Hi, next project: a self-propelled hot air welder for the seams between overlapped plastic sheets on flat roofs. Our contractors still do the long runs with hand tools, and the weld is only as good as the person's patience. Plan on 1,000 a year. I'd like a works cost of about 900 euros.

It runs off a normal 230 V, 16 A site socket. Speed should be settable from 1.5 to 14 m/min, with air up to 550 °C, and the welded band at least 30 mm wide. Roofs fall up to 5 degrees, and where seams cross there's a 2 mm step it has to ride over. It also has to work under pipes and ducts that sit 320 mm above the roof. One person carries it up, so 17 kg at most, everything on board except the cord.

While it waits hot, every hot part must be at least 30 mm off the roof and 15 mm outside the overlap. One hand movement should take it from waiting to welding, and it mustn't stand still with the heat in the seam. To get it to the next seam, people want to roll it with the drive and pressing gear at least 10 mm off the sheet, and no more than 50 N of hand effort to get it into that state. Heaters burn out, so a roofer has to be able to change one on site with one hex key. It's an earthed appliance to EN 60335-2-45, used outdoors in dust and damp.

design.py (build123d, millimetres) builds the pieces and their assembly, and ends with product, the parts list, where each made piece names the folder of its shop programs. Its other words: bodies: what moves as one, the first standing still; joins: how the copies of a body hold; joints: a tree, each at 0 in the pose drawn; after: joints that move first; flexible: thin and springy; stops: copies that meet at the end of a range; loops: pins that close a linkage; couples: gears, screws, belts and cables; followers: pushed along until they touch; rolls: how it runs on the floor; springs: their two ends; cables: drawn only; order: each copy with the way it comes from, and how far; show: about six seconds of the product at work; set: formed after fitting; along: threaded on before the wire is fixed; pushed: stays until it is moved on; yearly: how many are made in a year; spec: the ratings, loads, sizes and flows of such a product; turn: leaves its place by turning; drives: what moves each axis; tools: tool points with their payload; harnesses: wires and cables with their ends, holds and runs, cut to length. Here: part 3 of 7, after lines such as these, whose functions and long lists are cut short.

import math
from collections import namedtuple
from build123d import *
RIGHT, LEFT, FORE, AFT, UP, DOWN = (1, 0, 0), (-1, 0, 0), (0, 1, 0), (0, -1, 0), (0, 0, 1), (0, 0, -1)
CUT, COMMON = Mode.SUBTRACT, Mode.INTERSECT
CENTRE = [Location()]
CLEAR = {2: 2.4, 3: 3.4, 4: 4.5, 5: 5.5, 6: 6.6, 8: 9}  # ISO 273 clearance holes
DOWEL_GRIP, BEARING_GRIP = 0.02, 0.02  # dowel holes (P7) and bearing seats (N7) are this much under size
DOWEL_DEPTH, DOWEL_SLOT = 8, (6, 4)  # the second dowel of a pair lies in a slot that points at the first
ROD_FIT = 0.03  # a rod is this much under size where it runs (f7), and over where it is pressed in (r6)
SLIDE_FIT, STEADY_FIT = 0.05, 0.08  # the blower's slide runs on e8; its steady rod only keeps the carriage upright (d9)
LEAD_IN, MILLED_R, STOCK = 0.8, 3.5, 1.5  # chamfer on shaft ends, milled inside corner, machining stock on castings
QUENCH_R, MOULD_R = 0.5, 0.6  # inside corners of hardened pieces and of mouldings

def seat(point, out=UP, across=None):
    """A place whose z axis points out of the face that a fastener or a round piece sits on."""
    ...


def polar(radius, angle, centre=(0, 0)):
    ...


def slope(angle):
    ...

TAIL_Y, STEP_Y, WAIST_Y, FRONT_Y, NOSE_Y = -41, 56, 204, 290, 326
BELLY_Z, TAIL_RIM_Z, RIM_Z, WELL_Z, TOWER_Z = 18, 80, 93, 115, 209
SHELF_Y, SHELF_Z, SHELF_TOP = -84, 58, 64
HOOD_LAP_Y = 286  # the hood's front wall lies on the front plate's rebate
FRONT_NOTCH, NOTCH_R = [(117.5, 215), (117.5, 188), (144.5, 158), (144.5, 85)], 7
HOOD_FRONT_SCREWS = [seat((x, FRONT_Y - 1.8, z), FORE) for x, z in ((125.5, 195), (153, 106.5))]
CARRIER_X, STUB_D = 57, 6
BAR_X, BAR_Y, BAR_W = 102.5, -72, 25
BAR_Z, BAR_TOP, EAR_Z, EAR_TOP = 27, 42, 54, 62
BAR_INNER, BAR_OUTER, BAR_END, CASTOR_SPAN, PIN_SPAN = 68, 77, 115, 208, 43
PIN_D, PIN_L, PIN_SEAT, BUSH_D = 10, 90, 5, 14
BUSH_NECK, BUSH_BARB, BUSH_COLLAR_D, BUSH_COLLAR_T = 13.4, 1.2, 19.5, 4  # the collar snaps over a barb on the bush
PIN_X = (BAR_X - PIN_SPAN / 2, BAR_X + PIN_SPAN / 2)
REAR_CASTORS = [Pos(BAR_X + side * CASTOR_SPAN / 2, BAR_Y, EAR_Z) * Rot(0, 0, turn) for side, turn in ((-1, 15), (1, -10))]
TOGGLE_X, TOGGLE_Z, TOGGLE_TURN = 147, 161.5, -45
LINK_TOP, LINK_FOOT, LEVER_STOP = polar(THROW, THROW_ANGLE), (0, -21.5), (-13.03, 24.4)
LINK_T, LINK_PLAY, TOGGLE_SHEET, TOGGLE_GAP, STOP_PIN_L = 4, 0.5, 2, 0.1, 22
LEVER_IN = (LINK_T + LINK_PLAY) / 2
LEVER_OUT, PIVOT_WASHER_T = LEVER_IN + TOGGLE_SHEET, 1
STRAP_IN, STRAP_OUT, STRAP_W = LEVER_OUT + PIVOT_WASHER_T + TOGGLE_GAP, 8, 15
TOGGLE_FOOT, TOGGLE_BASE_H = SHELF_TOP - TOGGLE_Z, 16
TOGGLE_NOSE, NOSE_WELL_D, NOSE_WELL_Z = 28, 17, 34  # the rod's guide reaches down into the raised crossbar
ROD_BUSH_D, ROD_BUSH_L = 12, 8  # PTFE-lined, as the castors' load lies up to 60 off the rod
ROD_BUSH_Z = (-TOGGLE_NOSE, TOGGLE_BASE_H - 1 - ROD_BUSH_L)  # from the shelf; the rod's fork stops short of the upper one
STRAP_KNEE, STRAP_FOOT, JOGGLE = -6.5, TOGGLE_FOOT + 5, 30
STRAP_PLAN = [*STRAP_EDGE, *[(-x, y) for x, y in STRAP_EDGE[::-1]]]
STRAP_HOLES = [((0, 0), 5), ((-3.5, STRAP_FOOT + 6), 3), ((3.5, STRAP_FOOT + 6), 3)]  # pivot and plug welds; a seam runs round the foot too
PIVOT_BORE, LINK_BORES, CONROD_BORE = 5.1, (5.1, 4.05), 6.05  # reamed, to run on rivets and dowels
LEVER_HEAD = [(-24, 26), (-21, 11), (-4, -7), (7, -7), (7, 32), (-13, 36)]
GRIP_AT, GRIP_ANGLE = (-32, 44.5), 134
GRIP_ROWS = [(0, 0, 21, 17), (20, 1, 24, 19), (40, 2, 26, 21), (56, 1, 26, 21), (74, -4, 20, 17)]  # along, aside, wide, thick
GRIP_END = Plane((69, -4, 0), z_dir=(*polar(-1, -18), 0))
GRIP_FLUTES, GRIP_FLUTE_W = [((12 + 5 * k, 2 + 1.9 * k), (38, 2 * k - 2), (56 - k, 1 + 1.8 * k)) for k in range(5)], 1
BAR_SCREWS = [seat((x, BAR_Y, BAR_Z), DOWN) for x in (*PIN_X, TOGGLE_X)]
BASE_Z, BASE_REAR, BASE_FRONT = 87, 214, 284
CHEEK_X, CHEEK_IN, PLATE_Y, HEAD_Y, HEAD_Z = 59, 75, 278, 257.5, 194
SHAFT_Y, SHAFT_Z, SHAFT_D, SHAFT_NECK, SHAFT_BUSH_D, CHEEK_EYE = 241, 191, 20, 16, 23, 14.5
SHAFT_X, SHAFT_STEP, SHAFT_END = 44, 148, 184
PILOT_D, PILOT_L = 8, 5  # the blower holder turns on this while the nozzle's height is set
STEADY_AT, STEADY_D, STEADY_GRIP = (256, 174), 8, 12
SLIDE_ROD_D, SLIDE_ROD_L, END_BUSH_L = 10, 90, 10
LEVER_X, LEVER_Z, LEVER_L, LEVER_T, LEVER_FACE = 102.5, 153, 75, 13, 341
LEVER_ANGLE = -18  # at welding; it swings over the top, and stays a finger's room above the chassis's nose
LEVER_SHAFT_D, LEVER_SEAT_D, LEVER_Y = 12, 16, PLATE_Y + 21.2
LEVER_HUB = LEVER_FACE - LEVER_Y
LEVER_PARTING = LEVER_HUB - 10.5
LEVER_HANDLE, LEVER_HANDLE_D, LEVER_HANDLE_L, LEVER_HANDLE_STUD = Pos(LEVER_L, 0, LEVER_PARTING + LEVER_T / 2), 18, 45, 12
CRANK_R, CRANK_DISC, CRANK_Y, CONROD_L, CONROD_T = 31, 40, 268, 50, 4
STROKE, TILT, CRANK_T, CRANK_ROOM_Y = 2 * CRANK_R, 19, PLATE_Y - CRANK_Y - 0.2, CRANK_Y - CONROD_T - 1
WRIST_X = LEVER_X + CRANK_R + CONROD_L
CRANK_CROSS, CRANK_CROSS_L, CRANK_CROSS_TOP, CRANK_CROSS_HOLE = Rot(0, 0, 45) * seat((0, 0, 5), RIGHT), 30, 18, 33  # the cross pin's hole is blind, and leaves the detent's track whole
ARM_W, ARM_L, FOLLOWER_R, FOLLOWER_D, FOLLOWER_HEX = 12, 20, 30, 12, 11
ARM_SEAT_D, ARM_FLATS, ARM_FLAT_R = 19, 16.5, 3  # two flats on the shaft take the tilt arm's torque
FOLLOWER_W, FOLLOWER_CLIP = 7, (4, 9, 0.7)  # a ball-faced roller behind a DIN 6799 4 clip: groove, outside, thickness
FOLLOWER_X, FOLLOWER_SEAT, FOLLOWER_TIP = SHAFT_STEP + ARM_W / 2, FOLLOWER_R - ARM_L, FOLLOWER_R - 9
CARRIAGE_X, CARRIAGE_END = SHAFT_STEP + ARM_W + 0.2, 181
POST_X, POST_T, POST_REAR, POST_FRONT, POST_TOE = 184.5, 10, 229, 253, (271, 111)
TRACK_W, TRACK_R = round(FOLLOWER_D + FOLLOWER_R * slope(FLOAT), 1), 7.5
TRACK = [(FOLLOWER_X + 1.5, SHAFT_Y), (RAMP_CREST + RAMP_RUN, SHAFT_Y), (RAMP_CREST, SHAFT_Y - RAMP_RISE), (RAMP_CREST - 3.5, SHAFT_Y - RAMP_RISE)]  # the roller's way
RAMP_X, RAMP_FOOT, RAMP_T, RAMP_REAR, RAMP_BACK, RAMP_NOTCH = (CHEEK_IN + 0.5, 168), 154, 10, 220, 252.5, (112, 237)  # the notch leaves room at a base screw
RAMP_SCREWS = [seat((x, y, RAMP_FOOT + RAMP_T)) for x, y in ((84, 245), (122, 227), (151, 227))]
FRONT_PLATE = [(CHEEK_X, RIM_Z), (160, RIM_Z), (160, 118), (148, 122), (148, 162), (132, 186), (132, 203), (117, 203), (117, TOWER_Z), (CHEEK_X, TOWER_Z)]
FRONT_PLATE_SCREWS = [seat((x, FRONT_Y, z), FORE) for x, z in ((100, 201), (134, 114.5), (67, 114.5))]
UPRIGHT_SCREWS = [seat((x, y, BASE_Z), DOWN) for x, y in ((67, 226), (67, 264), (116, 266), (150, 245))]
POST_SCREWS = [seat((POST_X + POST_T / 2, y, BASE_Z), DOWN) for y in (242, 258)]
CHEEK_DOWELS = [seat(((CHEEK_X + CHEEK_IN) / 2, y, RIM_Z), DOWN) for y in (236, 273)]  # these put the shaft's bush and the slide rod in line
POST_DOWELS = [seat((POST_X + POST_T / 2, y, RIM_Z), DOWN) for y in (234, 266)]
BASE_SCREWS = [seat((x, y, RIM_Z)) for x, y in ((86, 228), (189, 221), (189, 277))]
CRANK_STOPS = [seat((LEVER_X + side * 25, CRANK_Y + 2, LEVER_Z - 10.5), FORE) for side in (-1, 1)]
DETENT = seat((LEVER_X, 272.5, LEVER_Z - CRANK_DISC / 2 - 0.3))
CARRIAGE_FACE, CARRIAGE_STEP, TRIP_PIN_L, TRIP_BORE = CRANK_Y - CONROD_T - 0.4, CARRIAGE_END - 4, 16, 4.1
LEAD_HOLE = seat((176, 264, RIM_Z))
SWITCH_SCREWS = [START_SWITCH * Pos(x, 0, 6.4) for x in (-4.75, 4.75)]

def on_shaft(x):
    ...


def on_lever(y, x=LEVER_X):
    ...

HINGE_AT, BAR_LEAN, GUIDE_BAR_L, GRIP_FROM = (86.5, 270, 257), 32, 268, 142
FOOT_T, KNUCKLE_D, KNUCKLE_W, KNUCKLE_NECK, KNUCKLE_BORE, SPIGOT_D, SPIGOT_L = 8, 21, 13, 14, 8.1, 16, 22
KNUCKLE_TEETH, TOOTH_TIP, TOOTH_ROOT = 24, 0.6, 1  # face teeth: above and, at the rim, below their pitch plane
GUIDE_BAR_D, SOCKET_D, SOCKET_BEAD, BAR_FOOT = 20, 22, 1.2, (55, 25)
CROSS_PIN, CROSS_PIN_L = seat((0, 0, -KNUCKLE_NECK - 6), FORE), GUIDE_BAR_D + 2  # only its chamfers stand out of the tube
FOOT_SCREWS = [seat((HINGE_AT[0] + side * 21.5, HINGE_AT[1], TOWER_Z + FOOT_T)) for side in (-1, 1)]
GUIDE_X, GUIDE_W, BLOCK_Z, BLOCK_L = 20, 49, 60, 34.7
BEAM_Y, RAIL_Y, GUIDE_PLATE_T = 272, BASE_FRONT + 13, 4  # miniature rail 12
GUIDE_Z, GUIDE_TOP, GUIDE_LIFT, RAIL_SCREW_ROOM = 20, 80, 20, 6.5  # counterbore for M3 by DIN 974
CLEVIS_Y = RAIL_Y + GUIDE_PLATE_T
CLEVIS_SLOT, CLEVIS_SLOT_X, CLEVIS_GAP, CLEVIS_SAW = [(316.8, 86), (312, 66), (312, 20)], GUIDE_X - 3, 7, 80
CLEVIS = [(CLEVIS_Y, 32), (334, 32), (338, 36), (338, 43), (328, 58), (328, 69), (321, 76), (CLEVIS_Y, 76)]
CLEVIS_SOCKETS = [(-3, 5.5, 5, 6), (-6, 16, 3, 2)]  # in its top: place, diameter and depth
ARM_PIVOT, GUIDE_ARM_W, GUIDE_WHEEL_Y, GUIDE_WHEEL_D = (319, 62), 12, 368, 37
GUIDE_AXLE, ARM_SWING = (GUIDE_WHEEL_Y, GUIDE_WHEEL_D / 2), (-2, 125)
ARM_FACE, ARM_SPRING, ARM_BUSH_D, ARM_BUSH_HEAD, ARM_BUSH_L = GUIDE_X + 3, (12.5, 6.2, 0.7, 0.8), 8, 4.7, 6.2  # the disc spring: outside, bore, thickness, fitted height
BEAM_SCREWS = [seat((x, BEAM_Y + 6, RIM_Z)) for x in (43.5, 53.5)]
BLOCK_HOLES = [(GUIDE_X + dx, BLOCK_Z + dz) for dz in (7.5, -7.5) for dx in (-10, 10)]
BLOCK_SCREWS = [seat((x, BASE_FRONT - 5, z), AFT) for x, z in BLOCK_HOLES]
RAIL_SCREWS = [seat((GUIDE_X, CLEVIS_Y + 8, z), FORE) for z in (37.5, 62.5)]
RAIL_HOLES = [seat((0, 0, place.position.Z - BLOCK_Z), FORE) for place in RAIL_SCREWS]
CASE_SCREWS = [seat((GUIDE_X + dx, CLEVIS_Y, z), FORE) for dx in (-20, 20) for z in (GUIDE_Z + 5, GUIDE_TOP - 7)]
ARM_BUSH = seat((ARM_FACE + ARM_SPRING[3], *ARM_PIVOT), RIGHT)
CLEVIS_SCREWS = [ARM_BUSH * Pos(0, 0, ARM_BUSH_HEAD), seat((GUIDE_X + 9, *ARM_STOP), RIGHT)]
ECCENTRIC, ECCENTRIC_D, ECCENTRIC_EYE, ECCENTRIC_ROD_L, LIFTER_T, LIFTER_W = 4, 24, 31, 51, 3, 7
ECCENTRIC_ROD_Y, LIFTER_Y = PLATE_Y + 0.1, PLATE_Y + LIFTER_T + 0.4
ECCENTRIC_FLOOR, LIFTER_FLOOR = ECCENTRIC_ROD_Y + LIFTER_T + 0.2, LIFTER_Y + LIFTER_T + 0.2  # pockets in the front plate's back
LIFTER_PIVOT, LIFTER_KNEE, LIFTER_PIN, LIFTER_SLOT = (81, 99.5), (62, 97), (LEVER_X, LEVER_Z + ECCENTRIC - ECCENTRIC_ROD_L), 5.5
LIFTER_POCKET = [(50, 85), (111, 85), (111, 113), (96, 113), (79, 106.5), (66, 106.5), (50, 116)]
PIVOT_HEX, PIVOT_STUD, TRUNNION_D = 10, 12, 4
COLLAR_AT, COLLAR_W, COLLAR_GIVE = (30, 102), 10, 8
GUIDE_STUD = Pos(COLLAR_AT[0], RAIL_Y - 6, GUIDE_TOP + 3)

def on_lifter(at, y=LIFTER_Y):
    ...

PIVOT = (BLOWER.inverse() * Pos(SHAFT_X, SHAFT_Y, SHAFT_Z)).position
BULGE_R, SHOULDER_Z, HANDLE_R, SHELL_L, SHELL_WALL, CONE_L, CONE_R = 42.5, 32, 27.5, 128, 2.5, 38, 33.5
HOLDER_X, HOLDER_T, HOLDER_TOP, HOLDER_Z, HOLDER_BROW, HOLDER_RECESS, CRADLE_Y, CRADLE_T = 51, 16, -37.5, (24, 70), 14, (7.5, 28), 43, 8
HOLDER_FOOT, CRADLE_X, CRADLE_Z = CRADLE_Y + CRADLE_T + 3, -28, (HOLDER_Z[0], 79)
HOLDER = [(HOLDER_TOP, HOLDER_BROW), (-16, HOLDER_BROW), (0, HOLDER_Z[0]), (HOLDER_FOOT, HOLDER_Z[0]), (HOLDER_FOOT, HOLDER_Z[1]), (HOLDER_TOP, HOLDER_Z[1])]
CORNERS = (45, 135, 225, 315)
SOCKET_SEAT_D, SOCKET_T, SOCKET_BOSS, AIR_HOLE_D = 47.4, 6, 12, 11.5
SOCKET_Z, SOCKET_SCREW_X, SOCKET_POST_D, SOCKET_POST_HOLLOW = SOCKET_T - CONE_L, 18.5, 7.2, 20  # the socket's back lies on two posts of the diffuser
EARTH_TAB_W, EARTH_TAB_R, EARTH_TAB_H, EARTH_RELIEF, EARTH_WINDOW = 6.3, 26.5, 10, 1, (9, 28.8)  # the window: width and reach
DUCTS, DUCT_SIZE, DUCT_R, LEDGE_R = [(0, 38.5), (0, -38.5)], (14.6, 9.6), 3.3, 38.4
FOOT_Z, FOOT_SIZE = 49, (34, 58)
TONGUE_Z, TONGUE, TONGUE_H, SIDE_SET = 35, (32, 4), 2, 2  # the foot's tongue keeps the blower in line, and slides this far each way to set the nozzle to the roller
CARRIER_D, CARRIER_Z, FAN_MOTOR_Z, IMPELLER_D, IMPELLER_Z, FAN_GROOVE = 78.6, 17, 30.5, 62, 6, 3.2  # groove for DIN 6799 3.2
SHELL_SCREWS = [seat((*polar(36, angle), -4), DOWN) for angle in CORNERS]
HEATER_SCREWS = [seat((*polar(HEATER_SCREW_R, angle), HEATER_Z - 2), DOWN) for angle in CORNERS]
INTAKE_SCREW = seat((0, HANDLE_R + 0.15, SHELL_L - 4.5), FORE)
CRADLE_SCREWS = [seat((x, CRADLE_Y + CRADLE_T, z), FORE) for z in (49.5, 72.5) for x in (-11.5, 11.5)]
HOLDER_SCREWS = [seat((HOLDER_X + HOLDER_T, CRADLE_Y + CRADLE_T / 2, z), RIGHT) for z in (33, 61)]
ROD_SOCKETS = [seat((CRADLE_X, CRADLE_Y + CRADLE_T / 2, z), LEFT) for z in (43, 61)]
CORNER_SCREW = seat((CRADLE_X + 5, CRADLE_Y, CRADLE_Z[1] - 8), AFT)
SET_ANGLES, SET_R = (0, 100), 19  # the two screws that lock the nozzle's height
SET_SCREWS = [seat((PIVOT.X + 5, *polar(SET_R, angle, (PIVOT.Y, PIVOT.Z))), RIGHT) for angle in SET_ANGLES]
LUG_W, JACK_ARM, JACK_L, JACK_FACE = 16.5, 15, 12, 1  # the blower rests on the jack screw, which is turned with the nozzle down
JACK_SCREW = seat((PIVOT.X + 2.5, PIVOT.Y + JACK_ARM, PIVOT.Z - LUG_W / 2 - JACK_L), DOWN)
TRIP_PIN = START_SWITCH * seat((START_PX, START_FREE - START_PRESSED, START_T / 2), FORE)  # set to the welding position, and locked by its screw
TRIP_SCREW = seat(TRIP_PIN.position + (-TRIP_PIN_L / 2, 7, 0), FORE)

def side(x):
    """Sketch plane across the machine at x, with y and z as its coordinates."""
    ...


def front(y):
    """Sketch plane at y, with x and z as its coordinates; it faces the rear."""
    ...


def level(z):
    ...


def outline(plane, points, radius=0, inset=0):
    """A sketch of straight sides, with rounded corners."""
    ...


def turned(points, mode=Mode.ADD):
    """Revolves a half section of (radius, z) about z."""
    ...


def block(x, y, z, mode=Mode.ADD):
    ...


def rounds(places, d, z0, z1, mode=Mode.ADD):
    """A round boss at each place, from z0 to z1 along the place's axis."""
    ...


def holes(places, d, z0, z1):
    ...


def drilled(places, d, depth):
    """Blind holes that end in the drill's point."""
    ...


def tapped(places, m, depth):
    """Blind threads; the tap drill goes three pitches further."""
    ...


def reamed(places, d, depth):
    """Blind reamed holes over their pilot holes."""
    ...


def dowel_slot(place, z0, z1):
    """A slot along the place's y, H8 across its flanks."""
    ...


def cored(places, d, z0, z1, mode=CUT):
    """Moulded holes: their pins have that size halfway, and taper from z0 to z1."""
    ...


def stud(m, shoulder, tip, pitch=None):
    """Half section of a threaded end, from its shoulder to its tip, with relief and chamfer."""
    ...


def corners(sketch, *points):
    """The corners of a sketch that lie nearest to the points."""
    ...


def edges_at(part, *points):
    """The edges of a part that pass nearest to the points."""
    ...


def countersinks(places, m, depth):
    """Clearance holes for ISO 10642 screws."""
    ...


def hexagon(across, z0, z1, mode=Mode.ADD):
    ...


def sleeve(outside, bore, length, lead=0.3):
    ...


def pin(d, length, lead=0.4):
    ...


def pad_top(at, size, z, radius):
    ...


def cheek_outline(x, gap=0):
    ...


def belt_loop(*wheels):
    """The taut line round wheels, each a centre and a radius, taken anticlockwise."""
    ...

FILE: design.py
def make_crossbar():
    half = [(BAR_OUTER - 1, BAR_Z), (BAR_OUTER + 1, EAR_Z), (BAR_END, EAR_Z), (BAR_END, EAR_TOP), (BAR_INNER + 1, EAR_TOP), (BAR_INNER - 1, BAR_TOP)]
    with BuildPart() as bar:
        extrude(outline(front(BAR_Y), [(BAR_X + x, z) for x, z in half] + [(BAR_X - x, z) for x, z in half[::-1]]), BAR_W / 2, both=True)
        ends = bar.edges().filter_by(Axis.Z).group_by(Axis.X)
        chamfer(ends[0] + ends[-1], 6)
        countersinks(BAR_SCREWS, 6, BAR_TOP - BAR_Z)
        countersinks([place * Pos(0, 0, EAR_TOP - EAR_Z) for place in REAR_CASTORS], 6, EAR_TOP - EAR_Z)
        holes([(x, BAR_Y) for x in PIN_X], PIN_D, BAR_TOP - PIN_SEAT, BAR_TOP)  # H7 seats
        holes([(TOGGLE_X, BAR_Y)], NOSE_WELL_D, NOSE_WELL_Z, BAR_TOP)
    return bar.part


def make_lift_pin():
    with BuildPart() as guide:
        add(pin(PIN_D - 0.02, PIN_L + PIN_SEAT, LEAD_IN))
        tapped([seat((0, 0, 0), DOWN)], 6, 17)
        holes([seat((0, 0, PIN_L - 4), RIGHT)], 4, -6, 6)
    return guide.part


def make_lift_bush():
    bore, r, neck, shelf = PIN_D / 2 + 0.05, BUSH_D / 2 + 0.025, BUSH_NECK / 2 - 0.025, SHELF_Z - SHELF_TOP
    end = shelf - BUSH_COLLAR_T
    with BuildPart() as bush:
        turned([(bore, end), (neck, end), (r, end + BUSH_BARB - 0.2), (r, end + BUSH_BARB), (neck, end + BUSH_BARB), (neck, shelf), (r, shelf),
                (r, 0), (11, 0), (11, 2.5), (10.5, 3), (bore, 3)])
    return bush.part


def make_bush_collar():
    with BuildPart() as collar:
        add(sleeve(BUSH_COLLAR_D, BUSH_NECK, BUSH_COLLAR_T))
        holes(CENTRE, BUSH_D + 0.5, 0, BUSH_BARB)
    return collar.part


def make_toggle_base():
    with BuildPart() as base:
        block((-10, 10), (-STRAP_OUT, STRAP_OUT), (0, TOGGLE_BASE_H))
        chamfer(base.edges().filter_by(Axis.Z), 1)
        turned([(0, 0), *stud(16, 0, -TOGGLE_NOSE, 1.5), (0, -TOGGLE_NOSE)])  # M16 x 1.5
        holes(CENTRE, PIN_D + 0.5, -TOGGLE_NOSE, TOGGLE_BASE_H)
        holes(CENTRE, ROD_BUSH_D, -TOGGLE_NOSE, ROD_BUSH_Z[0] + ROD_BUSH_L)  # H7
        holes(CENTRE, ROD_BUSH_D, ROD_BUSH_Z[1], TOGGLE_BASE_H)  # H7
    return base.part


def make_toggle_strap():
    t, knee, lead = TOGGLE_SHEET, STRAP_KNEE, TOGGLE_SHEET * slope(JOGGLE / 2)
    ankle = knee - (STRAP_OUT - STRAP_IN) / slope(JOGGLE)
    section = [(STRAP_W, STRAP_IN), (knee, STRAP_IN), (ankle, STRAP_OUT), (STRAP_FOOT, STRAP_OUT),
               (STRAP_FOOT, STRAP_OUT + t), (ankle + lead, STRAP_OUT + t), (knee + lead, STRAP_IN + t), (STRAP_W, STRAP_IN + t)]
    with BuildPart() as strap:
        with BuildSketch(Plane.YZ) as joggle:
            add(outline(Plane.XY, section))
            fillet(corners(joggle, section[1], section[5]), 2 * t)
            fillet(corners(joggle, section[2], section[6]), t)
        extrude(amount=STRAP_W, both=True)
        with BuildSketch():
            add(outline(Plane.XY, STRAP_PLAN))
            Circle(STRAP_W / 2)
        extrude(amount=STRAP_OUT + t, mode=COMMON)
        for at, d in STRAP_HOLES:
            holes([at], d, 0, 10)
    return strap.part


def make_toggle_lever():
    tang = [polar(width, GRIP_ANGLE + 90, polar(along, GRIP_ANGLE, GRIP_AT)) for along, width in ((-6, -14), (0, -14), (0, -6), (35, -6), (35, 6), (0, 6), (0, 8), (-5, 8))]
    with BuildPart() as lever:
        with BuildSketch() as blank:
            Polygon(*LEVER_HEAD, *tang, align=None)
            fillet(corners(blank, *LEVER_HEAD[1:-1]), 6)
            fillet(corners(blank, LEVER_HEAD[0], LEVER_HEAD[-1]), 22)
            Circle(PIVOT_BORE / 2, mode=CUT)
            with Locations(LINK_TOP):
                Circle(2.5, mode=CUT)
            with Locations(LEVER_STOP):
                Circle(2, mode=CUT)  # for the pin that strikes the straps
        extrude(amount=TOGGLE_SHEET)
    return lever.part


def make_toggle_link():
    with BuildPart() as link:
        with BuildSketch():
            with BuildLine():
                top, foot = [polar(5.5, angle, LINK_TOP) for angle in (85, 170, 255)], [polar(4.5, angle, LINK_FOOT) for angle in (110, 200, 290)]
                ThreePointArc(*top)
                ThreePointArc(top[2], (2.55, 0), foot[0])  # bears on the pivot when the castors are up
                ThreePointArc(*foot)
                ThreePointArc(foot[2], (13, 2), top[0])
            make_face()
            with Locations(LINK_TOP):
                Circle(LINK_BORES[0] / 2, mode=CUT)
            with Locations(LINK_FOOT):
                Circle(LINK_BORES[1] / 2, mode=CUT)
        extrude(amount=LINK_T / 2, both=True)
    return link.part


def make_push_rod():
    eye = TOGGLE_Z + LINK_FOOT[1] - NOSE_WELL_Z
    with BuildPart() as rod:
        add(pin(PIN_D - ROD_FIT, eye + 4.5, 0.5))
        block((-6, 6), (-LEVER_IN, LEVER_IN), (eye - 6.5, eye + 6), CUT)
        holes([seat((0, 0, eye), FORE)], 4 - DOWEL_GRIP, -6, 6)
        tapped([seat((0, 0, 0), DOWN)], 6, 20)
    return rod.part


def grip_core():
    """The room for the lever's tang, cored on toward the grip's end."""
    with BuildPart() as core:
        block((0, 35), (-6, 6), (-LEVER_OUT, LEVER_OUT))
        with BuildSketch(side(35)):
            RectangleRounded(10, 8, 3)
        extrude(amount=26, taper=2)
    return core.part


def grip_body(sunk):
    with BuildPart() as body:
        for along, aside, wide, thick in GRIP_ROWS:
            with BuildSketch(side(along)), Locations((aside, 0)):
                RectangleRounded(wide - 2 * sunk, thick - 2 * sunk, 0.36 * thick - sunk)
        loft()
    return body.part


def make_toggle_grip():
    with BuildPart() as flutes:
        with BuildSketch():
            for arc in GRIP_FLUTES:
                SlotArc(Edge.make_three_point_arc(*arc), GRIP_FLUTE_W)
        extrude(amount=12, both=True)
        add(grip_body(0.7), mode=CUT)
    with BuildPart() as grip:
        add(grip_body(0))
        split(bisect_by=GRIP_END)
        fillet(grip.faces().sort_by(Axis.X)[-1].edges(), 3.5)
        add([flutes.part, grip_core()], mode=CUT)
    return grip.part


# ---- Tower and swing gear

def make_tower_base():
    with BuildPart() as base:
        extrude(outline(level(BASE_Z), [(CHEEK_X, BASE_REAR), (196, BASE_REAR), (196, BASE_FRONT), (37, BASE_FRONT), (37, BEAM_Y - 2), (CHEEK_X, BEAM_Y - 2)], 4), RIM_Z - BASE_Z)
        countersinks(UPRIGHT_SCREWS, 5, 6)
        countersinks(POST_SCREWS + BEAM_SCREWS, 4, 6)
        holes(BASE_SCREWS, CLEAR[5], -6, 0)
        holes(CHEEK_DOWELS + POST_DOWELS, 4 - DOWEL_GRIP, 0, RIM_Z - BASE_Z)
        holes([DETENT], 6, -50, 0)  # a screwdriver reaches the detent
        holes([LEAD_HOLE], 14, -6, 0)  # the start switch's lead and its plug pass here
    return base.part


def make_tower_cheek():
    with BuildPart() as cheek:
        extrude(cheek_outline(CHEEK_X), CHEEK_IN - CHEEK_X)
        holes([on_shaft(CHEEK_X)], SHAFT_BUSH_D, 0, 16)  # H7
        holes([seat((CHEEK_X, *STEADY_AT), RIGHT)], STEADY_D + 2, 0, 16)  # H7
        holes([on_lever(PLATE_Y)], 80, CRANK_ROOM_Y - PLATE_Y, 0)  # room for the crank
        tapped(FRONT_PLATE_SCREWS[2:], 5, 27)
        tapped(UPRIGHT_SCREWS[:2], 5, 18)
        reamed(CHEEK_DOWELS[:1], 4, DOWEL_DEPTH)  # H7
        dowel_slot(CHEEK_DOWELS[1], -DOWEL_DEPTH, 0)
        tapped(FOOT_SCREWS[:1], 5, 37)
    return cheek.part


def make_tower_head():
    with BuildPart() as head:
        block((CHEEK_X, FRONT_NOTCH[0][0] - 0.5), (HEAD_Y, PLATE_Y), (HEAD_Z, TOWER_Z))
        tapped(FRONT_PLATE_SCREWS[:1], 5, 27)
        holes(FOOT_SCREWS[:1], CLEAR[5], -24, 0)
        holes(FOOT_SCREWS[1:], 5, -24, 0)
    return head.part


def make_front_plate():
    with BuildPart() as plate:
        with BuildSketch(front(FRONT_Y)) as face:
            Polygon(*FRONT_PLATE, align=None)
            fillet(corners(face, *FRONT_PLATE[2:8]), MILLED_R)
        extrude(amount=FRONT_Y - PLATE_Y)
        extrude(outline(front(FRONT_Y), [(170, 85), (170, 215), *FRONT_NOTCH], NOTCH_R, -0.5), FRONT_Y - HOOD_LAP_Y, mode=CUT)  # rebate under the hood
        with BuildSketch(front(PLATE_Y)) as pocket, Locations((LEVER_X, LEVER_Z)):  # for the eccentric and its rod
            Circle(ECCENTRIC_EYE / 2 + ECCENTRIC + 0.5)
            Rectangle(LIFTER_W + 2 * ECCENTRIC, ECCENTRIC_ROD_L, align=(Align.CENTER, Align.MAX))
        extrude(pocket.sketch, PLATE_Y - ECCENTRIC_FLOOR, mode=CUT)
        extrude(outline(front(PLATE_Y), LIFTER_POCKET, MILLED_R), PLATE_Y - LIFTER_FLOOR, mode=CUT)
        holes([on_lever(PLATE_Y)], LEVER_SEAT_D, 0, 12)  # H7
        countersinks(FRONT_PLATE_SCREWS, 5, 12)
        holes(HOOD_FRONT_SCREWS, 4, -12, 0)
        reamed([place * seat((0, 0, 0), DOWN) for place in CRANK_STOPS], 5 - DOWEL_GRIP, 16)
    return plate.part


def make_ramp_block():
    """Carries the ramp plate, the detent and the guide rocker."""
    with BuildPart() as ramp:
        block((RAMP_X[0], 159), (RAMP_REAR, RAMP_BACK), (RIM_Z, RAMP_FOOT))
        block((RAMP_X[0], 142), (RAMP_BACK, PLATE_Y), (RIM_Z, DETENT.position.Z - 1))
        block((RAMP_X[0], RAMP_NOTCH[0]), (RAMP_REAR, RAMP_NOTCH[1]), (RIM_Z, RAMP_FOOT), CUT)
        holes([DETENT], 6, -40, 0)
        drilled([seat((LEVER_X, DETENT.position.Y, RIM_Z), DOWN)], CLEAR[6], 22)
        tapped(FRONT_PLATE_SCREWS[1:2], 5, 27)
        tapped([on_lifter(LIFTER_PIVOT, PLATE_Y)], 5, PIVOT_STUD + 2)
        tapped(UPRIGHT_SCREWS[2:], 5, 18)
        tapped(RAMP_SCREWS, 5, 22)
    return ramp.part


def make_ramp_plate():
    """In the slot's straight the front flank sets the nozzle's height and the rear one ends its float; the ramp swings the blower up once the nozzle has left the roller."""
    with BuildPart() as plate:
        with BuildSketch(level(RAMP_FOOT)):
            with Locations((RAMP_X[0], RAMP_REAR)):
                RectangleRounded(RAMP_X[1] - RAMP_X[0], RAMP_BACK - RAMP_REAR, 3, align=Align.MIN)
        extrude(amount=RAMP_T)
        with BuildSketch(Pos(0, (FOLLOWER_D - TRACK_W) / 2, RAMP_FOOT)):  # the blower's weight keeps the roller on the front flank
            with BuildLine():
                FilletPolyline(*TRACK, radius=TRACK_R)
                offset(amount=TRACK_W / 2)
            make_face()
        extrude(amount=RAMP_T, mode=CUT)
        countersinks(RAMP_SCREWS, 5, RAMP_T)
    return plate.part


def make_rod_post():
    top, instep = SHAFT_Z + 9, (POST_FRONT, POST_TOE[1])
    with BuildPart() as post:
        with BuildSketch(side(POST_X)) as plan:
            Polygon((POST_REAR, RIM_Z), (POST_TOE[0], RIM_Z), POST_TOE, instep, (POST_FRONT, top), (POST_REAR, top), align=None)
            fillet(corners(plan, POST_TOE, instep), 6.5)
        extrude(amount=POST_T)
        chamfer(post.edges().filter_by(Axis.X).group_by(Axis.Z)[-1], 4)
        holes([on_shaft(POST_X)], SLIDE_ROD_D, 0, POST_T)  # H7
        reamed(POST_DOWELS, 4, DOWEL_DEPTH)  # H7
        tapped(POST_SCREWS, 4, 18)
        tapped(SWITCH_SCREWS, 2, 13)
    return post.part


def make_guide_rod(d, length, grip, play):
    """A ground rod that runs in a dry bush, with a pressed-in end."""
    run, tight = (d - play) / 2, (d + ROD_FIT) / 2
    with BuildPart() as rod:
        turned([(0, 0), (run - LEAD_IN, 0), (run, LEAD_IN), (run, length - grip), (tight, length - grip), (tight, length - LEAD_IN), (tight - LEAD_IN / 2, length), (0, length)])
    return rod.part


def make_slide_rod():
    return make_guide_rod(SLIDE_ROD_D, SLIDE_ROD_L, POST_T, SLIDE_FIT)


def arm_seat(z, under=0):
    """A round with two flats: the tilt arm's seat on the slide shaft."""
    with BuildSketch(level(z)) as section:
        Circle((ARM_SEAT_D - under) / 2)
        Rectangle(ARM_FLATS - under, SHAFT_D, mode=COMMON)
        fillet(section.vertices(), ARM_FLAT_R)
    return section.sketch


def make_slide_shaft():
    step, end, clip = SHAFT_STEP - SHAFT_X, SHAFT_END - SHAFT_X, CARRIAGE_END + 0.1 - SHAFT_X
    r, neck = (SHAFT_D - SLIDE_FIT) / 2, SHAFT_NECK / 2 - 0.025
    with BuildPart() as shaft:
        turned([(0, 0), (6.5, 0), (7, 0.5), (7, 5), (r, 5), (r, step - 1), (r - 0.2, step), (neck, step), (neck, clip), (7.6, clip), (7.6, clip + 1.1), (neck, clip + 1.1),
                (neck, end - 0.4), (neck - 0.4, end), (0, end)])  # groove for DIN 471 16 x 1
        extrude(arm_seat(step, ROD_FIT), ARM_W - 0.2)
        add(Pos(0, 0, -PILOT_L) * pin(PILOT_D - SLIDE_FIT, 2 * PILOT_L))
        drilled([seat((0, 0, end))], SLIDE_ROD_D + 1, 82)  # slides over the rod
        holes(CENTRE, SLIDE_ROD_D + 2, end - END_BUSH_L, end)  # H7
    return shaft.part


def make_tilt_arm():
    with BuildPart() as arm:
        with BuildSketch() as plan:
            Circle(13)
            with Locations((-ARM_L / 2, 0)):
                RectangleRounded(ARM_L, 14, 1)
            fillet(corners(plan, (-11, 7), (-11, -7)), 6)
        extrude(amount=ARM_W)
        extrude(arm_seat(0), ARM_W, mode=CUT)
        holes([seat((0, 0, ARM_W / 2), LEFT)], 6, 0, ARM_L)
    return arm.part


def make_follower():
    """The roller's stud, from hexagon bar, about the roller's middle."""
    r, half, (groove, _, clip) = STUB_D / 2 - ROD_FIT / 2, FOLLOWER_W / 2 + 0.1, FOLLOWER_CLIP
    land, foot = -half - clip - 0.05, -half - 2
    with BuildPart() as follower:
        turned([(0, foot), (r - 0.3, foot), (r, foot + 0.3), (r, land), (groove / 2, land), (groove / 2, -half), (r, -half), (r, half), (4, half), (4, 6), (5, 7), (6, 7),
                (6, FOLLOWER_SEAT), *stud(6, FOLLOWER_SEAT, FOLLOWER_TIP), (0, FOLLOWER_TIP)])
        hexagon(FOLLOWER_HEX, foot, FOLLOWER_TIP, COMMON)
    return follower.part


def make_follower_roller():
    with BuildPart() as roller:
        with BuildSketch(Plane.XZ) as section:
            Circle(FOLLOWER_D / 2)
            with Locations((STUB_D / 2, 0)):
                Rectangle(FOLLOWER_D, FOLLOWER_W, align=(Align.MIN, Align.CENTER), mode=COMMON)
            chamfer(section.vertices().group_by(Axis.X)[0], 0.2)
        revolve(axis=Axis.Z)
    return roller.part

def make_carriage():
    face = CARRIAGE_FACE
    with BuildPart() as carriage:
        with BuildSketch(side(CARRIAGE_X)) as plan:
            with Locations((SHAFT_Y, SHAFT_Z)):
                Circle(13)
            Polygon((234, 181), (248, 166), (254, 166), (254, 145), (face, 145), (face, 188), (251, 197), align=None)
            fillet(corners(plan, (235, 180), (254, 166), (253, 196)), 4.5)
        extrude(amount=CARRIAGE_END - CARRIAGE_X)
        block((CARRIAGE_END, WRIST_X + 8), (254, face), (145, 161))
        block((CARRIAGE_STEP, CARRIAGE_END), (POST_FRONT - 1, face), (161, 200), CUT)  # room for the start switch
        holes([on_shaft(CARRIAGE_X)], SHAFT_NECK, 0, 22)  # H7
        reamed([seat((CARRIAGE_X, *STEADY_AT), LEFT)], STEADY_D, STEADY_GRIP)
        holes([on_lever(face, WRIST_X)], 6 - DOWEL_GRIP, -12, 0)
        holes([TRIP_PIN], TRIP_BORE, 0, 22)
        tapped([TRIP_SCREW * Pos(0, 0, 1)], 4, 11)
    return carriage.part


def crank_body():
    with BuildPart() as crank:
        with BuildSketch() as plan:
            Circle(CRANK_DISC / 2)
            SlotCenterPoint((CRANK_R / 2, 0), (CRANK_R, 0), 16)
            fillet(corners(plan, (18, 8), (18, -8)), 6)
            with Locations((CRANK_R, 0)):
                Circle((6 - DOWEL_GRIP) / 2, mode=CUT)
            with PolarLocations(CRANK_DISC / 2 + 1.3, 2, 90):  # detents: welding and parked
                Circle(2, mode=CUT)
        extrude(amount=CRANK_T)
        rounds([(0, -ECCENTRIC)], ECCENTRIC_D - 2 * ROD_FIT, 0, ECCENTRIC_ROD_Y + LIFTER_T - CRANK_Y)
        holes(CENTRE, LEVER_SHAFT_D, 0, ECCENTRIC_FLOOR - CRANK_Y)
        drilled([CRANK_CROSS * Pos(0, 0, CRANK_DISC / 2)], 4, CRANK_CROSS_HOLE)
    return crank.part


def make_crank():
    with BuildPart() as crank:
        add(crank_body())
        fillet(edges_at(crank, (0, -ECCENTRIC - ECCENTRIC_D / 2, CRANK_T)), QUENCH_R)
    return crank.part


def make_conrod():
    with BuildPart() as rod:
        with BuildSketch():
            SlotCenterPoint((CONROD_L / 2, 0), (CONROD_L, 0), 13)
            with Locations((0, 0), (CONROD_L, 0)):
                Circle(CONROD_BORE / 2, mode=CUT)
        extrude(amount=CONROD_T)
    return rod.part


def make_lever_bearing():
    bore, r, foot = LEVER_SHAFT_D / 2, (LEVER_SEAT_D + ROD_FIT) / 2, ECCENTRIC_FLOOR - PLATE_Y
    with BuildPart() as bearing:
        turned([(bore, foot), (r - 0.3, foot), (r, foot + 1), (r, 12), (13, 12), (13, 20), (12, 21), (bore, 21)])
    return bearing.part


def make_lever_shaft():
    with BuildPart() as shaft:
        add(pin(LEVER_SHAFT_D - 0.04, 60, 0.5))
        holes([CRANK_CROSS, Rot(0, 0, -LEVER_ANGLE) * seat((0, 0, 47), FORE)], 4, -7, 7)
    return shaft.part


def swing_lever_casting():
    """Parted in the middle of its arm."""
    with BuildPart() as lever:
        with BuildSketch(level(LEVER_PARTING)):
            add(Face(belt_loop(((0, 0), 12.5), ((LEVER_L, 0), 7.5))))
        extrude(amount=LEVER_T / 2, taper=2)
        fillet(lever.faces().filter_by(Plane.XY).sort_by(SortBy.AREA)[0].edges(), 2)
        mirror(about=level(LEVER_PARTING))
        turned([(0, -STOCK), (9.5, -STOCK), (10, 14), (11.4, 16), (12, LEVER_PARTING), (11.7, LEVER_HUB - 0.5), (11.2, LEVER_HUB), (10, LEVER_HUB), (9.4, LEVER_HUB - 0.6), (0, LEVER_HUB - 0.6)])
    return lever.part


def make_swing_lever():
    with BuildPart() as lever:
        add(swing_lever_casting())
        split(bisect_by=Plane.XY)
        reamed([seat((0, 0, 0), DOWN)], LEVER_SHAFT_D, 30)
        holes([seat((0, 0, 15.8), FORE)], 4, -13, 13)
        holes([LEVER_HANDLE], 6, -LEVER_T, 0)
    return lever.part


def make_lever_handle():
    """Fixed taper handle with an M6 stud."""
    with BuildPart() as handle:
        turned([(0, 0), (5.2, 0), (5.2, 4), (LEVER_HANDLE_D / 2, LEVER_HANDLE_L), (0, LEVER_HANDLE_L)])
        fillet(handle.edges().sort_by(Axis.Z)[-1], 5)
        add(Pos(0, 0, -LEVER_HANDLE_STUD) * pin(6, 2 * LEVER_HANDLE_STUD))
    return handle.part


def make_detent_body():
    with BuildPart() as body:
        turned([(0, -14), (3, -14), (3, 0), (1.7, 0), (1.7, -0.2), (1.8, -0.2), (1.8, -8), (0, -8)])
        block((-4, 4), (-0.5, 0.5), (-14, -12.8), CUT)
    return body.part


def make_detent_ball():
    with BuildPart() as ball:
        with Locations((0, 0, -0.75)):
            Sphere(1.75)
    return ball.part


# ---- Guide bar and guide wheel

def make_bar_foot():
    with BuildPart() as foot:
        extrude(pad_top((0, 0), BAR_FOOT, 0, 2), FOOT_T)
        chamfer(foot.edges().group_by(Axis.Z)[-1], LEAD_IN)
        holes([(place.position.X - HINGE_AT[0], 0) for place in FOOT_SCREWS], CLEAR[5], 0, FOOT_T)
        holes(CENTRE, 5, 0, FOOT_T)  # vent
    return foot.part


def make_bar_socket():
    r, foot = SOCKET_D / 2, TOWER_Z + FOOT_T - HINGE_AT[2]
    with BuildPart() as socket:  # the lip at its foot melts into the weld's bead
        turned([(0, foot), (r + SOCKET_BEAD, foot), (r + SOCKET_BEAD, foot + 0.4), (r, foot + 2), (r, -KNUCKLE_NECK), (0, -KNUCKLE_NECK)])
        holes(CENTRE, SPIGOT_D, -50, 0)
    return socket.part


def tooth_gap():
    """The gap between two of the knuckle's face teeth; its flanks run toward the pivot."""
    half, depth = slope(90 / KNUCKLE_TEETH), 2 * TOOTH_ROOT / KNUCKLE_D
    with BuildPart() as gap:
        loft([outline(level(r), [(r * depth, 0), (-2 * r * depth, 3 * r * half), (-2 * r * depth, -3 * r * half)]) for r in (4, KNUCKLE_D / 2 + 0.5)], ruled=True)
    return gap.part


def knuckle_casting(stock=0):
    """With stock on the spigot. Its face teeth mesh with its twin's."""
    eye = [seat((0, 0, 0), RIGHT)]
    with BuildPart() as knuckle:
        rounds(CENTRE, GUIDE_BAR_D, -KNUCKLE_NECK - stock, 0)
        block((-11, 0), (-11, 11), (-11.5, 0), CUT)
        rounds(eye, KNUCKLE_D, -TOOTH_TIP, KNUCKLE_W)
        holes(eye, 13, -TOOTH_TIP, TOOTH_ROOT)
        gap = tooth_gap()
        with Locations(*[Rot(360 * (k - 0.25) / KNUCKLE_TEETH - BAR_LEAN / 2, 0, 0) for k in range(KNUCKLE_TEETH)]):
            add(gap, mode=CUT)
        rounds(CENTRE, SPIGOT_D - 0.1 + 2 * stock, -KNUCKLE_NECK - SPIGOT_L - stock, -KNUCKLE_NECK)
    return knuckle.part


def make_bar_knuckle():
    with BuildPart() as knuckle:
        add(knuckle_casting())
        chamfer(knuckle.edges().sort_by(Axis.Z)[0], LEAD_IN)
        holes([seat((0, 0, 0), RIGHT)], KNUCKLE_BORE, -1, KNUCKLE_W)
        holes([CROSS_PIN], 4, -10, 10)
    return knuckle.part


def make_guide_bar():
    with BuildPart() as bar:
        rounds(CENTRE, GUIDE_BAR_D, KNUCKLE_NECK, GUIDE_BAR_L)
        holes(CENTRE, SPIGOT_D, 0, GUIDE_BAR_L)
        holes([Rot(0, 180, 0) * CROSS_PIN], 4, -11, 11)
    return bar.part


def make_bar_grip():
    length = GUIDE_BAR_L - GRIP_FROM
    with BuildPart() as grip:
        turned([(9.75, 0), (13, 0), (14, 8), (14, length - 8), (15, length - 3), (15, length + 2), (13.5, length + 4), (1.5, length + 4), (1.5, length), (9.75, length)])
        with Locations(*[(0, 0, 20 + 17 * k) for k in range(6)]):  # finger grooves
            Torus(25, 12, mode=CUT)
    return grip.part


def make_clamp_knob():
    with BuildPart() as knob:
        rounds(CENTRE, 40, 5, 20)
        fillet(knob.edges().filter_by(GeomType.CIRCLE), 2.5)
        holes([polar(21.7, 20 * k) for k in range(18)], 5, 5, 20)
        rounds(CENTRE, 19, 0, 5)
        holes(CENTRE, 8, 0, 14)
    return knob.part


def make_guide_beam():
    tab = (GUIDE_X - 15, GUIDE_X + 15)
    with BuildPart() as beam:
        with BuildSketch(front(BASE_FRONT)) as face:
            Polygon((-3, BASE_Z), (-3, BLOCK_Z), (tab[0], BLOCK_Z), (tab[0], 43), (tab[1], 43), (tab[1], 75), (61, 75), (61, BASE_Z), align=None)
            fillet(corners(face, (tab[0], BLOCK_Z), (tab[1], 75)), 4.5)
        extrude(amount=BASE_FRONT - BEAM_Y)
        block((-3, 61), (BEAM_Y, BASE_FRONT - 5), (43, BLOCK_Z), CUT)
        holes(BEAM_SCREWS, 4, -18, 0)
        holes(BLOCK_SCREWS, CLEAR[3], -5, 0)
        holes(BLOCK_SCREWS, 6.5, 0, 8)
    return beam.part


def rail_section(gap):
    half = [(6 + gap, 0), (6 + gap, 4.5 - gap), (5 + gap, 5), (5 + gap, 6), (6 + gap, 6.5 - gap), (6 + gap, 8 + gap)]
    return outline(Plane.XY, [(x, -y) for x, y in half] + [(-x, -y) for x, y in half[::-1]])


def make_guide_rail():
    """Miniature rail 12, about the middle of its carriage."""
    with BuildPart() as rail:
        extrude(rail_section(0), 17)
        extrude(rail_section(0), -37)
        holes(RAIL_HOLES, 3, -8, 0)
    return rail.part


def make_guide_block():
    with BuildPart() as carriage:
        block((-13.5, 13.5), (-13, -3), (-BLOCK_L / 2, BLOCK_L / 2))
        extrude(rail_section(0.04), 20, both=True, mode=CUT)
        holes([seat((x - GUIDE_X, -13, z - BLOCK_Z), AFT) for x, z in BLOCK_HOLES], 3, -3.5, 0)
    return carriage.part


def make_guide_case():
    left, right, boss = GUIDE_X - GUIDE_W / 2, GUIDE_X + GUIDE_W / 2, GUIDE_STUD.position
    with BuildPart() as case:
        with BuildSketch(front(RAIL_Y)) as face:
            hump = [(boss.X + 11, GUIDE_TOP), (boss.X + 5, boss.Z), (boss.X - 5, boss.Z), (boss.X - 11, GUIDE_TOP)]
            Polygon((left, GUIDE_TOP), (left, GUIDE_Z), (right, GUIDE_Z), (right, GUIDE_TOP), *hump, align=None)
            fillet(corners(face, hump[0], hump[-1]), 7)
            with Locations((GUIDE_X, BLOCK_Z - GUIDE_LIFT / 2)):
                RectangleRounded(33, BLOCK_L + GUIDE_LIFT, 3, mode=CUT)  # its ends stop the carriage
        extrude(amount=RAIL_Y - BASE_FRONT - 1)
        holes(CASE_SCREWS, 3, -16, 0)
        holes([GUIDE_STUD], 5, -7, 0)
        holes([seat((left, BASE_FRONT + 6, BLOCK_Z - 10), LEFT)], 4, -9, 0)
    return case.part


def make_guide_plate():
    with BuildPart() as plate:
        block((GUIDE_X - GUIDE_W / 2, GUIDE_X + GUIDE_W / 2), (RAIL_Y, CLEVIS_Y), (GUIDE_Z, GUIDE_TOP - 2))
        fillet(plate.edges().filter_by(Axis.Y), 1.5)
        countersinks(CASE_SCREWS, 3, GUIDE_PLATE_T)
        holes(RAIL_SCREWS, CLEAR[3], -12, 0)
    return plate.part


def make_guide_clevis():
    with BuildPart() as clevis:
        with BuildSketch(side(GUIDE_X)) as flank:
            Polygon(*CLEVIS, align=None)
            fillet(corners(flank, CLEVIS[4]), 8)
        extrude(amount=9, both=True)
        with BuildSketch(side(CLEVIS_SLOT_X)) as slot:  # its upper lip stops the raised arm
            Polygon((345, 20), (345, 86), *CLEVIS_SLOT, align=None)
            fillet(corners(slot, CLEVIS_SLOT[1]), CLEVIS_SAW / 2)
        extrude(amount=CLEVIS_GAP, mode=CUT)
        holes(RAIL_SCREWS, CLEAR[3], -8, 0)
        holes(RAIL_SCREWS, RAIL_SCREW_ROOM, 0, 30)
        holes(CLEVIS_SCREWS, 4, -18, 0)
        holes(CLEVIS_SCREWS[1:], 4.1, -9, 0)
        holes([ARM_BUSH], ARM_BUSH_D, 0, 6)
        for x, y, d, depth in CLEVIS_SOCKETS:
            drilled([seat((GUIDE_X + x, CLEVIS_Y + y, CLEVIS[-1][1]))], d, depth)
    return clevis.part


def make_guide_arm():
    with BuildPart() as arm:
        with BuildSketch(side(GUIDE_X)):
            SlotCenterPoint(tuple((a + b) / 2 for a, b in zip(ARM_PIVOT, GUIDE_AXLE)), GUIDE_AXLE, GUIDE_ARM_W)
            with Locations(ARM_PIVOT):
                Circle(GUIDE_ARM_W / 2 + 0.5)  # seat of the disc spring
                Circle(STUB_D / 2, mode=CUT)
            with Locations(GUIDE_AXLE):
                Circle(2.5, mode=CUT)
        extrude(amount=3, both=True)
    return arm.part


def make_arm_bush():
    """The pivot screw draws its head onto the disc spring, and so sets the arm's friction."""
    with BuildPart() as bush:
        rounds(CENTRE, STUB_D - 2 * ROD_FIT, -ARM_BUSH_L, 0)
        chamfer(bush.edges().sort_by(Axis.Z)[0], 0.3)
        rounds(CENTRE, ARM_BUSH_D - 0.1, 0, ARM_BUSH_HEAD)
        holes(CENTRE, 4.2, -ARM_BUSH_L, ARM_BUSH_HEAD)
    return bush.part


def make_guide_wheel():
    r = GUIDE_WHEEL_D / 2
    with BuildPart() as wheel:
        turned([(STUB_D / 2, -3), (7, -3), (8, -1.2), (r - 3, -1.2), (r, -0.5), (r, 0.5), (r - 3, 1.2), (8, 1.2), (7, 5), (4.2, 5), (4.2, GUIDE_X - 3.2), (STUB_D / 2, GUIDE_X - 3.2)])
    return wheel.part


def make_eccentric_rod():
    with BuildPart() as rod:
        with BuildSketch() as plan:
            Circle(ECCENTRIC_EYE / 2)
            Rectangle(ECCENTRIC_ROD_L, LIFTER_W, align=(Align.MIN, Align.CENTER))
            fillet(corners(plan, (ECCENTRIC_EYE / 2, LIFTER_W / 2), (ECCENTRIC_EYE / 2, -LIFTER_W / 2)), 2)
            Circle(ECCENTRIC_D / 2, mode=CUT)  # H7
            with Locations((ECCENTRIC_ROD_L, 0)):
                Circle(4.5)
                Circle(LINK_BORES[1] / 2, mode=CUT)
        extrude(amount=LIFTER_T)
    return rod.part


def make_guide_rocker():
    """The eccentric rod pushes its short arm down; the slot in its long arm carries the collar."""
    along = (Vector(COLLAR_AT) - Vector(LIFTER_PIVOT)).normalized()
    slot = Vector(COLLAR_AT) + along * (LIFTER_SLOT / 2 - 0.5), Vector(COLLAR_AT) - along * 0.5
    with BuildPart() as rocker:
        with BuildSketch(front(LIFTER_Y)):
            for root, tip, width in ((LIFTER_KNEE, COLLAR_AT, LIFTER_W), (LIFTER_PIVOT, LIFTER_KNEE, LIFTER_W), (LIFTER_PIVOT, LIFTER_PIN, LIFTER_W + 2)):
                SlotCenterPoint((Vector(root) + Vector(tip)) / 2, tip, width)
            SlotCenterPoint(*slot, TRUNNION_D + 6)
            SlotCenterPoint(*slot, TRUNNION_D + 0.2, mode=CUT)
            with Locations(LIFTER_PIVOT):
                Circle(STUB_D)
                Circle(STUB_D / 2, mode=CUT)
            with Locations(LIFTER_PIN):
                Circle((4 - DOWEL_GRIP) / 2, mode=CUT)
        extrude(amount=-LIFTER_T)
    return rocker.part


def make_rocker_pivot():
    """From hexagon bar; the rocker runs between its hexagon and the front plate."""
    r, collar = STUB_D / 2 - ROD_FIT, LIFTER_Y - PLATE_Y - 0.1
    tip = collar + LIFTER_T + 0.1
    with BuildPart() as pivot:
        turned([(0, -PIVOT_STUD), *stud(5, 0, -PIVOT_STUD)[::-1], (r, 0), (r, tip - 0.3), (r - 0.3, tip), (0, tip)])
        hexagon(PIVOT_HEX, 0, collar)
    return pivot.part


def make_guide_collar():
    """From square bar; it slides on the stud, between the spring and the stud's head."""
    half, r, tip = COLLAR_W / 2, TRUNNION_D / 2, GUIDE_STUD.position.Y - LIFTER_Y + 0.4
    with BuildPart() as collar:
        Box(COLLAR_W, COLLAR_W, COLLAR_W)
        turned([(0, half), (r, half), (r, tip - 0.4), (r - 0.4, tip), (0, tip)])
        with Locations(seat((0, half, 0), FORE)):
            CounterSinkHole(STUB_D / 2, STUB_D / 2 + QUENCH_R, COLLAR_W, 90)  # H7
    return collar.part


# ---- Blower

def make_shaft_flange():
    with BuildPart() as flange:
        with BuildSketch(side(PIVOT.X)), Locations((PIVOT.Y, PIVOT.Z)):
            Circle(12)
            for angle in SET_ANGLES:
                with Locations(polar(SET_R - 6, angle)):
                    RectangleRounded(26, LUG_W, 5, rotation=angle)
                with Locations(polar(SET_R, angle)):
                    SlotOverall(8, CLEAR[5], rotation=angle + 90, mode=CUT)
            Circle(7, mode=CUT)  # H7
        extrude(amount=5)
    return flange.part


def make_blower_holder():
    with BuildPart() as holder:
        with BuildSketch(side(HOLDER_X)) as plan:
            add(outline(Plane.XY, HOLDER))
            fillet(corners(plan, *HOLDER[1:3]), 10)
            fillet(corners(plan, HOLDER[0], *HOLDER[3:]), 6)
        extrude(amount=HOLDER_T)
        extrude(outline(side(PIVOT.X), [(HOLDER_TOP + 3, HOLDER_RECESS[1]), HOLDER_RECESS, (HOLDER_RECESS[0], 90), (HOLDER_TOP + 3, 90)], 6), 10, mode=CUT)
        holes(SET_SCREWS, 5, -14, 0)
        holes([seat(PIVOT, RIGHT)], PILOT_D, -PILOT_L - 0.5, 0)
        holes([JACK_SCREW], 6, -JACK_FACE, 10)
        holes([JACK_SCREW], 4, -JACK_L, 0)
        countersinks(HOLDER_SCREWS, 4, HOLDER_T)
    return holder.part


def make_cradle():
    with BuildPart() as cradle:
        block((CRADLE_X, HOLDER_X), (CRADLE_Y, CRADLE_Y + CRADLE_T), CRADLE_Z)
        fillet(cradle.edges().filter_by(Axis.Y).group_by(Axis.X)[0], 4)
        tapped(HOLDER_SCREWS, 4, 27)
        drilled(ROD_SOCKETS, 4, 10)
        holes([CORNER_SCREW], 4, -CRADLE_T, 0)
        with BuildSketch(*CRADLE_SCREWS):
            SlotCenterToCenter(2 * SIDE_SET, CLEAR[5])
        extrude(amount=-CRADLE_T, mode=CUT)
        with BuildSketch(front(CRADLE_Y)), Locations((0, TONGUE_Z)):
            SlotOverall(TONGUE[0] + 2 * SIDE_SET + 1, TONGUE[1] + 0.1)
        extrude(amount=-TONGUE_H - 0.3, mode=CUT)
    return cradle.part


def shell_section(wall):
    with BuildSketch(Plane.XZ) as section:
        with BuildLine():
            belly, waist = (BULGE_R - 0.8 - wall, SHOULDER_Z - wall / 3), (HANDLE_R + 1.2 - wall, 62 - wall / 3)
            Polyline(belly, (BULGE_R - wall, 0), (0, 0), (0, SHELL_L), (HANDLE_R - wall, SHELL_L), waist)
            Bezier(belly, (belly[0] - 4, belly[1] + 10), (waist[0] + 0.3, waist[1] - 18), waist)
        make_face()
    return section.sketch


def shell_room():
    """The shell's inside, as its long core forms it."""
    ledge = CARRIER_Z + SHELL_WALL
    with BuildPart() as room:
        revolve(shell_section(SHELL_WALL), Axis.Z)
        with BuildSketch(level(ledge)), PolarLocations(39, 4, CORNERS[0]):
            SlotCenterToCenter(6, 7)
        extrude(amount=30, taper=-0.75, mode=CUT)
        turned([(LEDGE_R, ledge), (BULGE_R, ledge), (BULGE_R, ledge + 30), (LEDGE_R - 0.5, ledge + 30)], CUT)  # the motor carrier's rim closes on this ledge
        cored(SHELL_SCREWS, 2.7, -22, -40, Mode.ADD)
    return room.part


def make_blower_shell():
    with BuildPart() as pockets:  # the foot is cored round the inserts' bosses
        with BuildSketch(front(CRADLE_Y)), Locations((0, FOOT_Z)):
            RectangleRounded(FOOT_SIZE[0] - 4, FOOT_SIZE[1] - 4, 2)
        extrude(amount=20, taper=0.75)
        with BuildSketch(front(CRADLE_Y)):
            with Locations(*[(place.position.X, place.position.Z) for place in CRADLE_SCREWS]):
                Circle(5.4)
            with Locations((0, TONGUE_Z)):
                Rectangle(FOOT_SIZE[0], TONGUE[1])
            with Locations((0, FOOT_Z)):
                Rectangle(1.6, FOOT_SIZE[1] + 4)
        extrude(amount=20, taper=-0.75, mode=CUT)
        revolve(shell_section(0), Axis.Z, mode=CUT)
    with BuildPart() as bores:
        holes_at = [place * Pos(0, 0, -CRADLE_T) for place in CRADLE_SCREWS]
        rounds(holes_at, 6, -8.5, 0)
        with Locations(*holes_at):
            Cone(2.2, 2.5, 22, align=(Align.CENTER, Align.CENTER, Align.MAX))
        revolve(shell_section(0), Axis.Z, mode=CUT)
    with BuildPart() as shell:
        revolve(shell_section(0), Axis.Z)
        chamfer(shell.edges().sort_by(Axis.Z)[-1], 1.5)
        with BuildSketch(front(CRADLE_Y)), Locations((0, FOOT_Z)):
            RectangleRounded(*FOOT_SIZE, 4)
        extrude(amount=24, taper=-1)
        fillet(shell.edges(Select.NEW).filter_by_position(Axis.Z, SHOULDER_Z, SHELL_L), SHELL_WALL / 2)  # the foot's root
        add([shell_room(), pockets.part, bores.part], mode=CUT)
        with BuildSketch(front(CRADLE_Y)), Locations((0, TONGUE_Z)):
            SlotOverall(*TONGUE)
        extrude(amount=-TONGUE_H)
        holes([INTAKE_SCREW], 3.2, -4, 0)
    return shell.part


def cone_body(wall):
    with BuildPart() as body:
        turned([(0, 0), (BULGE_R - wall, 0), (BULGE_R - wall - 0.3, -13), (CONE_R - 0.7 * wall, wall - CONE_L), (0, wall - CONE_L)])
        fillet(body.edges().filter_by(GeomType.CIRCLE).sort_by(Axis.Z)[1], 12 - wall)
    return body.part


def cone_room():
    """The cone's inside, round the screws' tubes, the inserts' bosses and the socket's collar."""
    collar = SOCKET_Z + 2
    with BuildPart() as room:
        add(cone_body(SHELL_WALL))
        fillet(room.edges().sort_by(Axis.Z)[0], 2 * MOULD_R)
        for places, z, radius in ((SHELL_SCREWS, 0, 4.9), (HEATER_SCREWS, collar + 2, 4.5), (CENTRE, collar, SOCKET_SEAT_D / 2 + 2.3)):
            for place in places:
                extrude(pad_top(tuple(place.position)[:2], None, z, radius), -CONE_L - z, taper=-1, mode=CUT)
        turned([(0, SOCKET_Z), (SOCKET_SEAT_D / 2, SOCKET_Z), (SOCKET_SEAT_D / 2 + LEAD_IN, collar + 2), (0, collar + 2)])  # leads the cone over the socket
    return room.part


def earth_window(z0, z1):
    """Lets the earth tab and its receptacle through."""
    block((-EARTH_WINDOW[0] / 2, EARTH_WINDOW[0] / 2), (-EARTH_WINDOW[1], -20), (z0, z1), CUT)
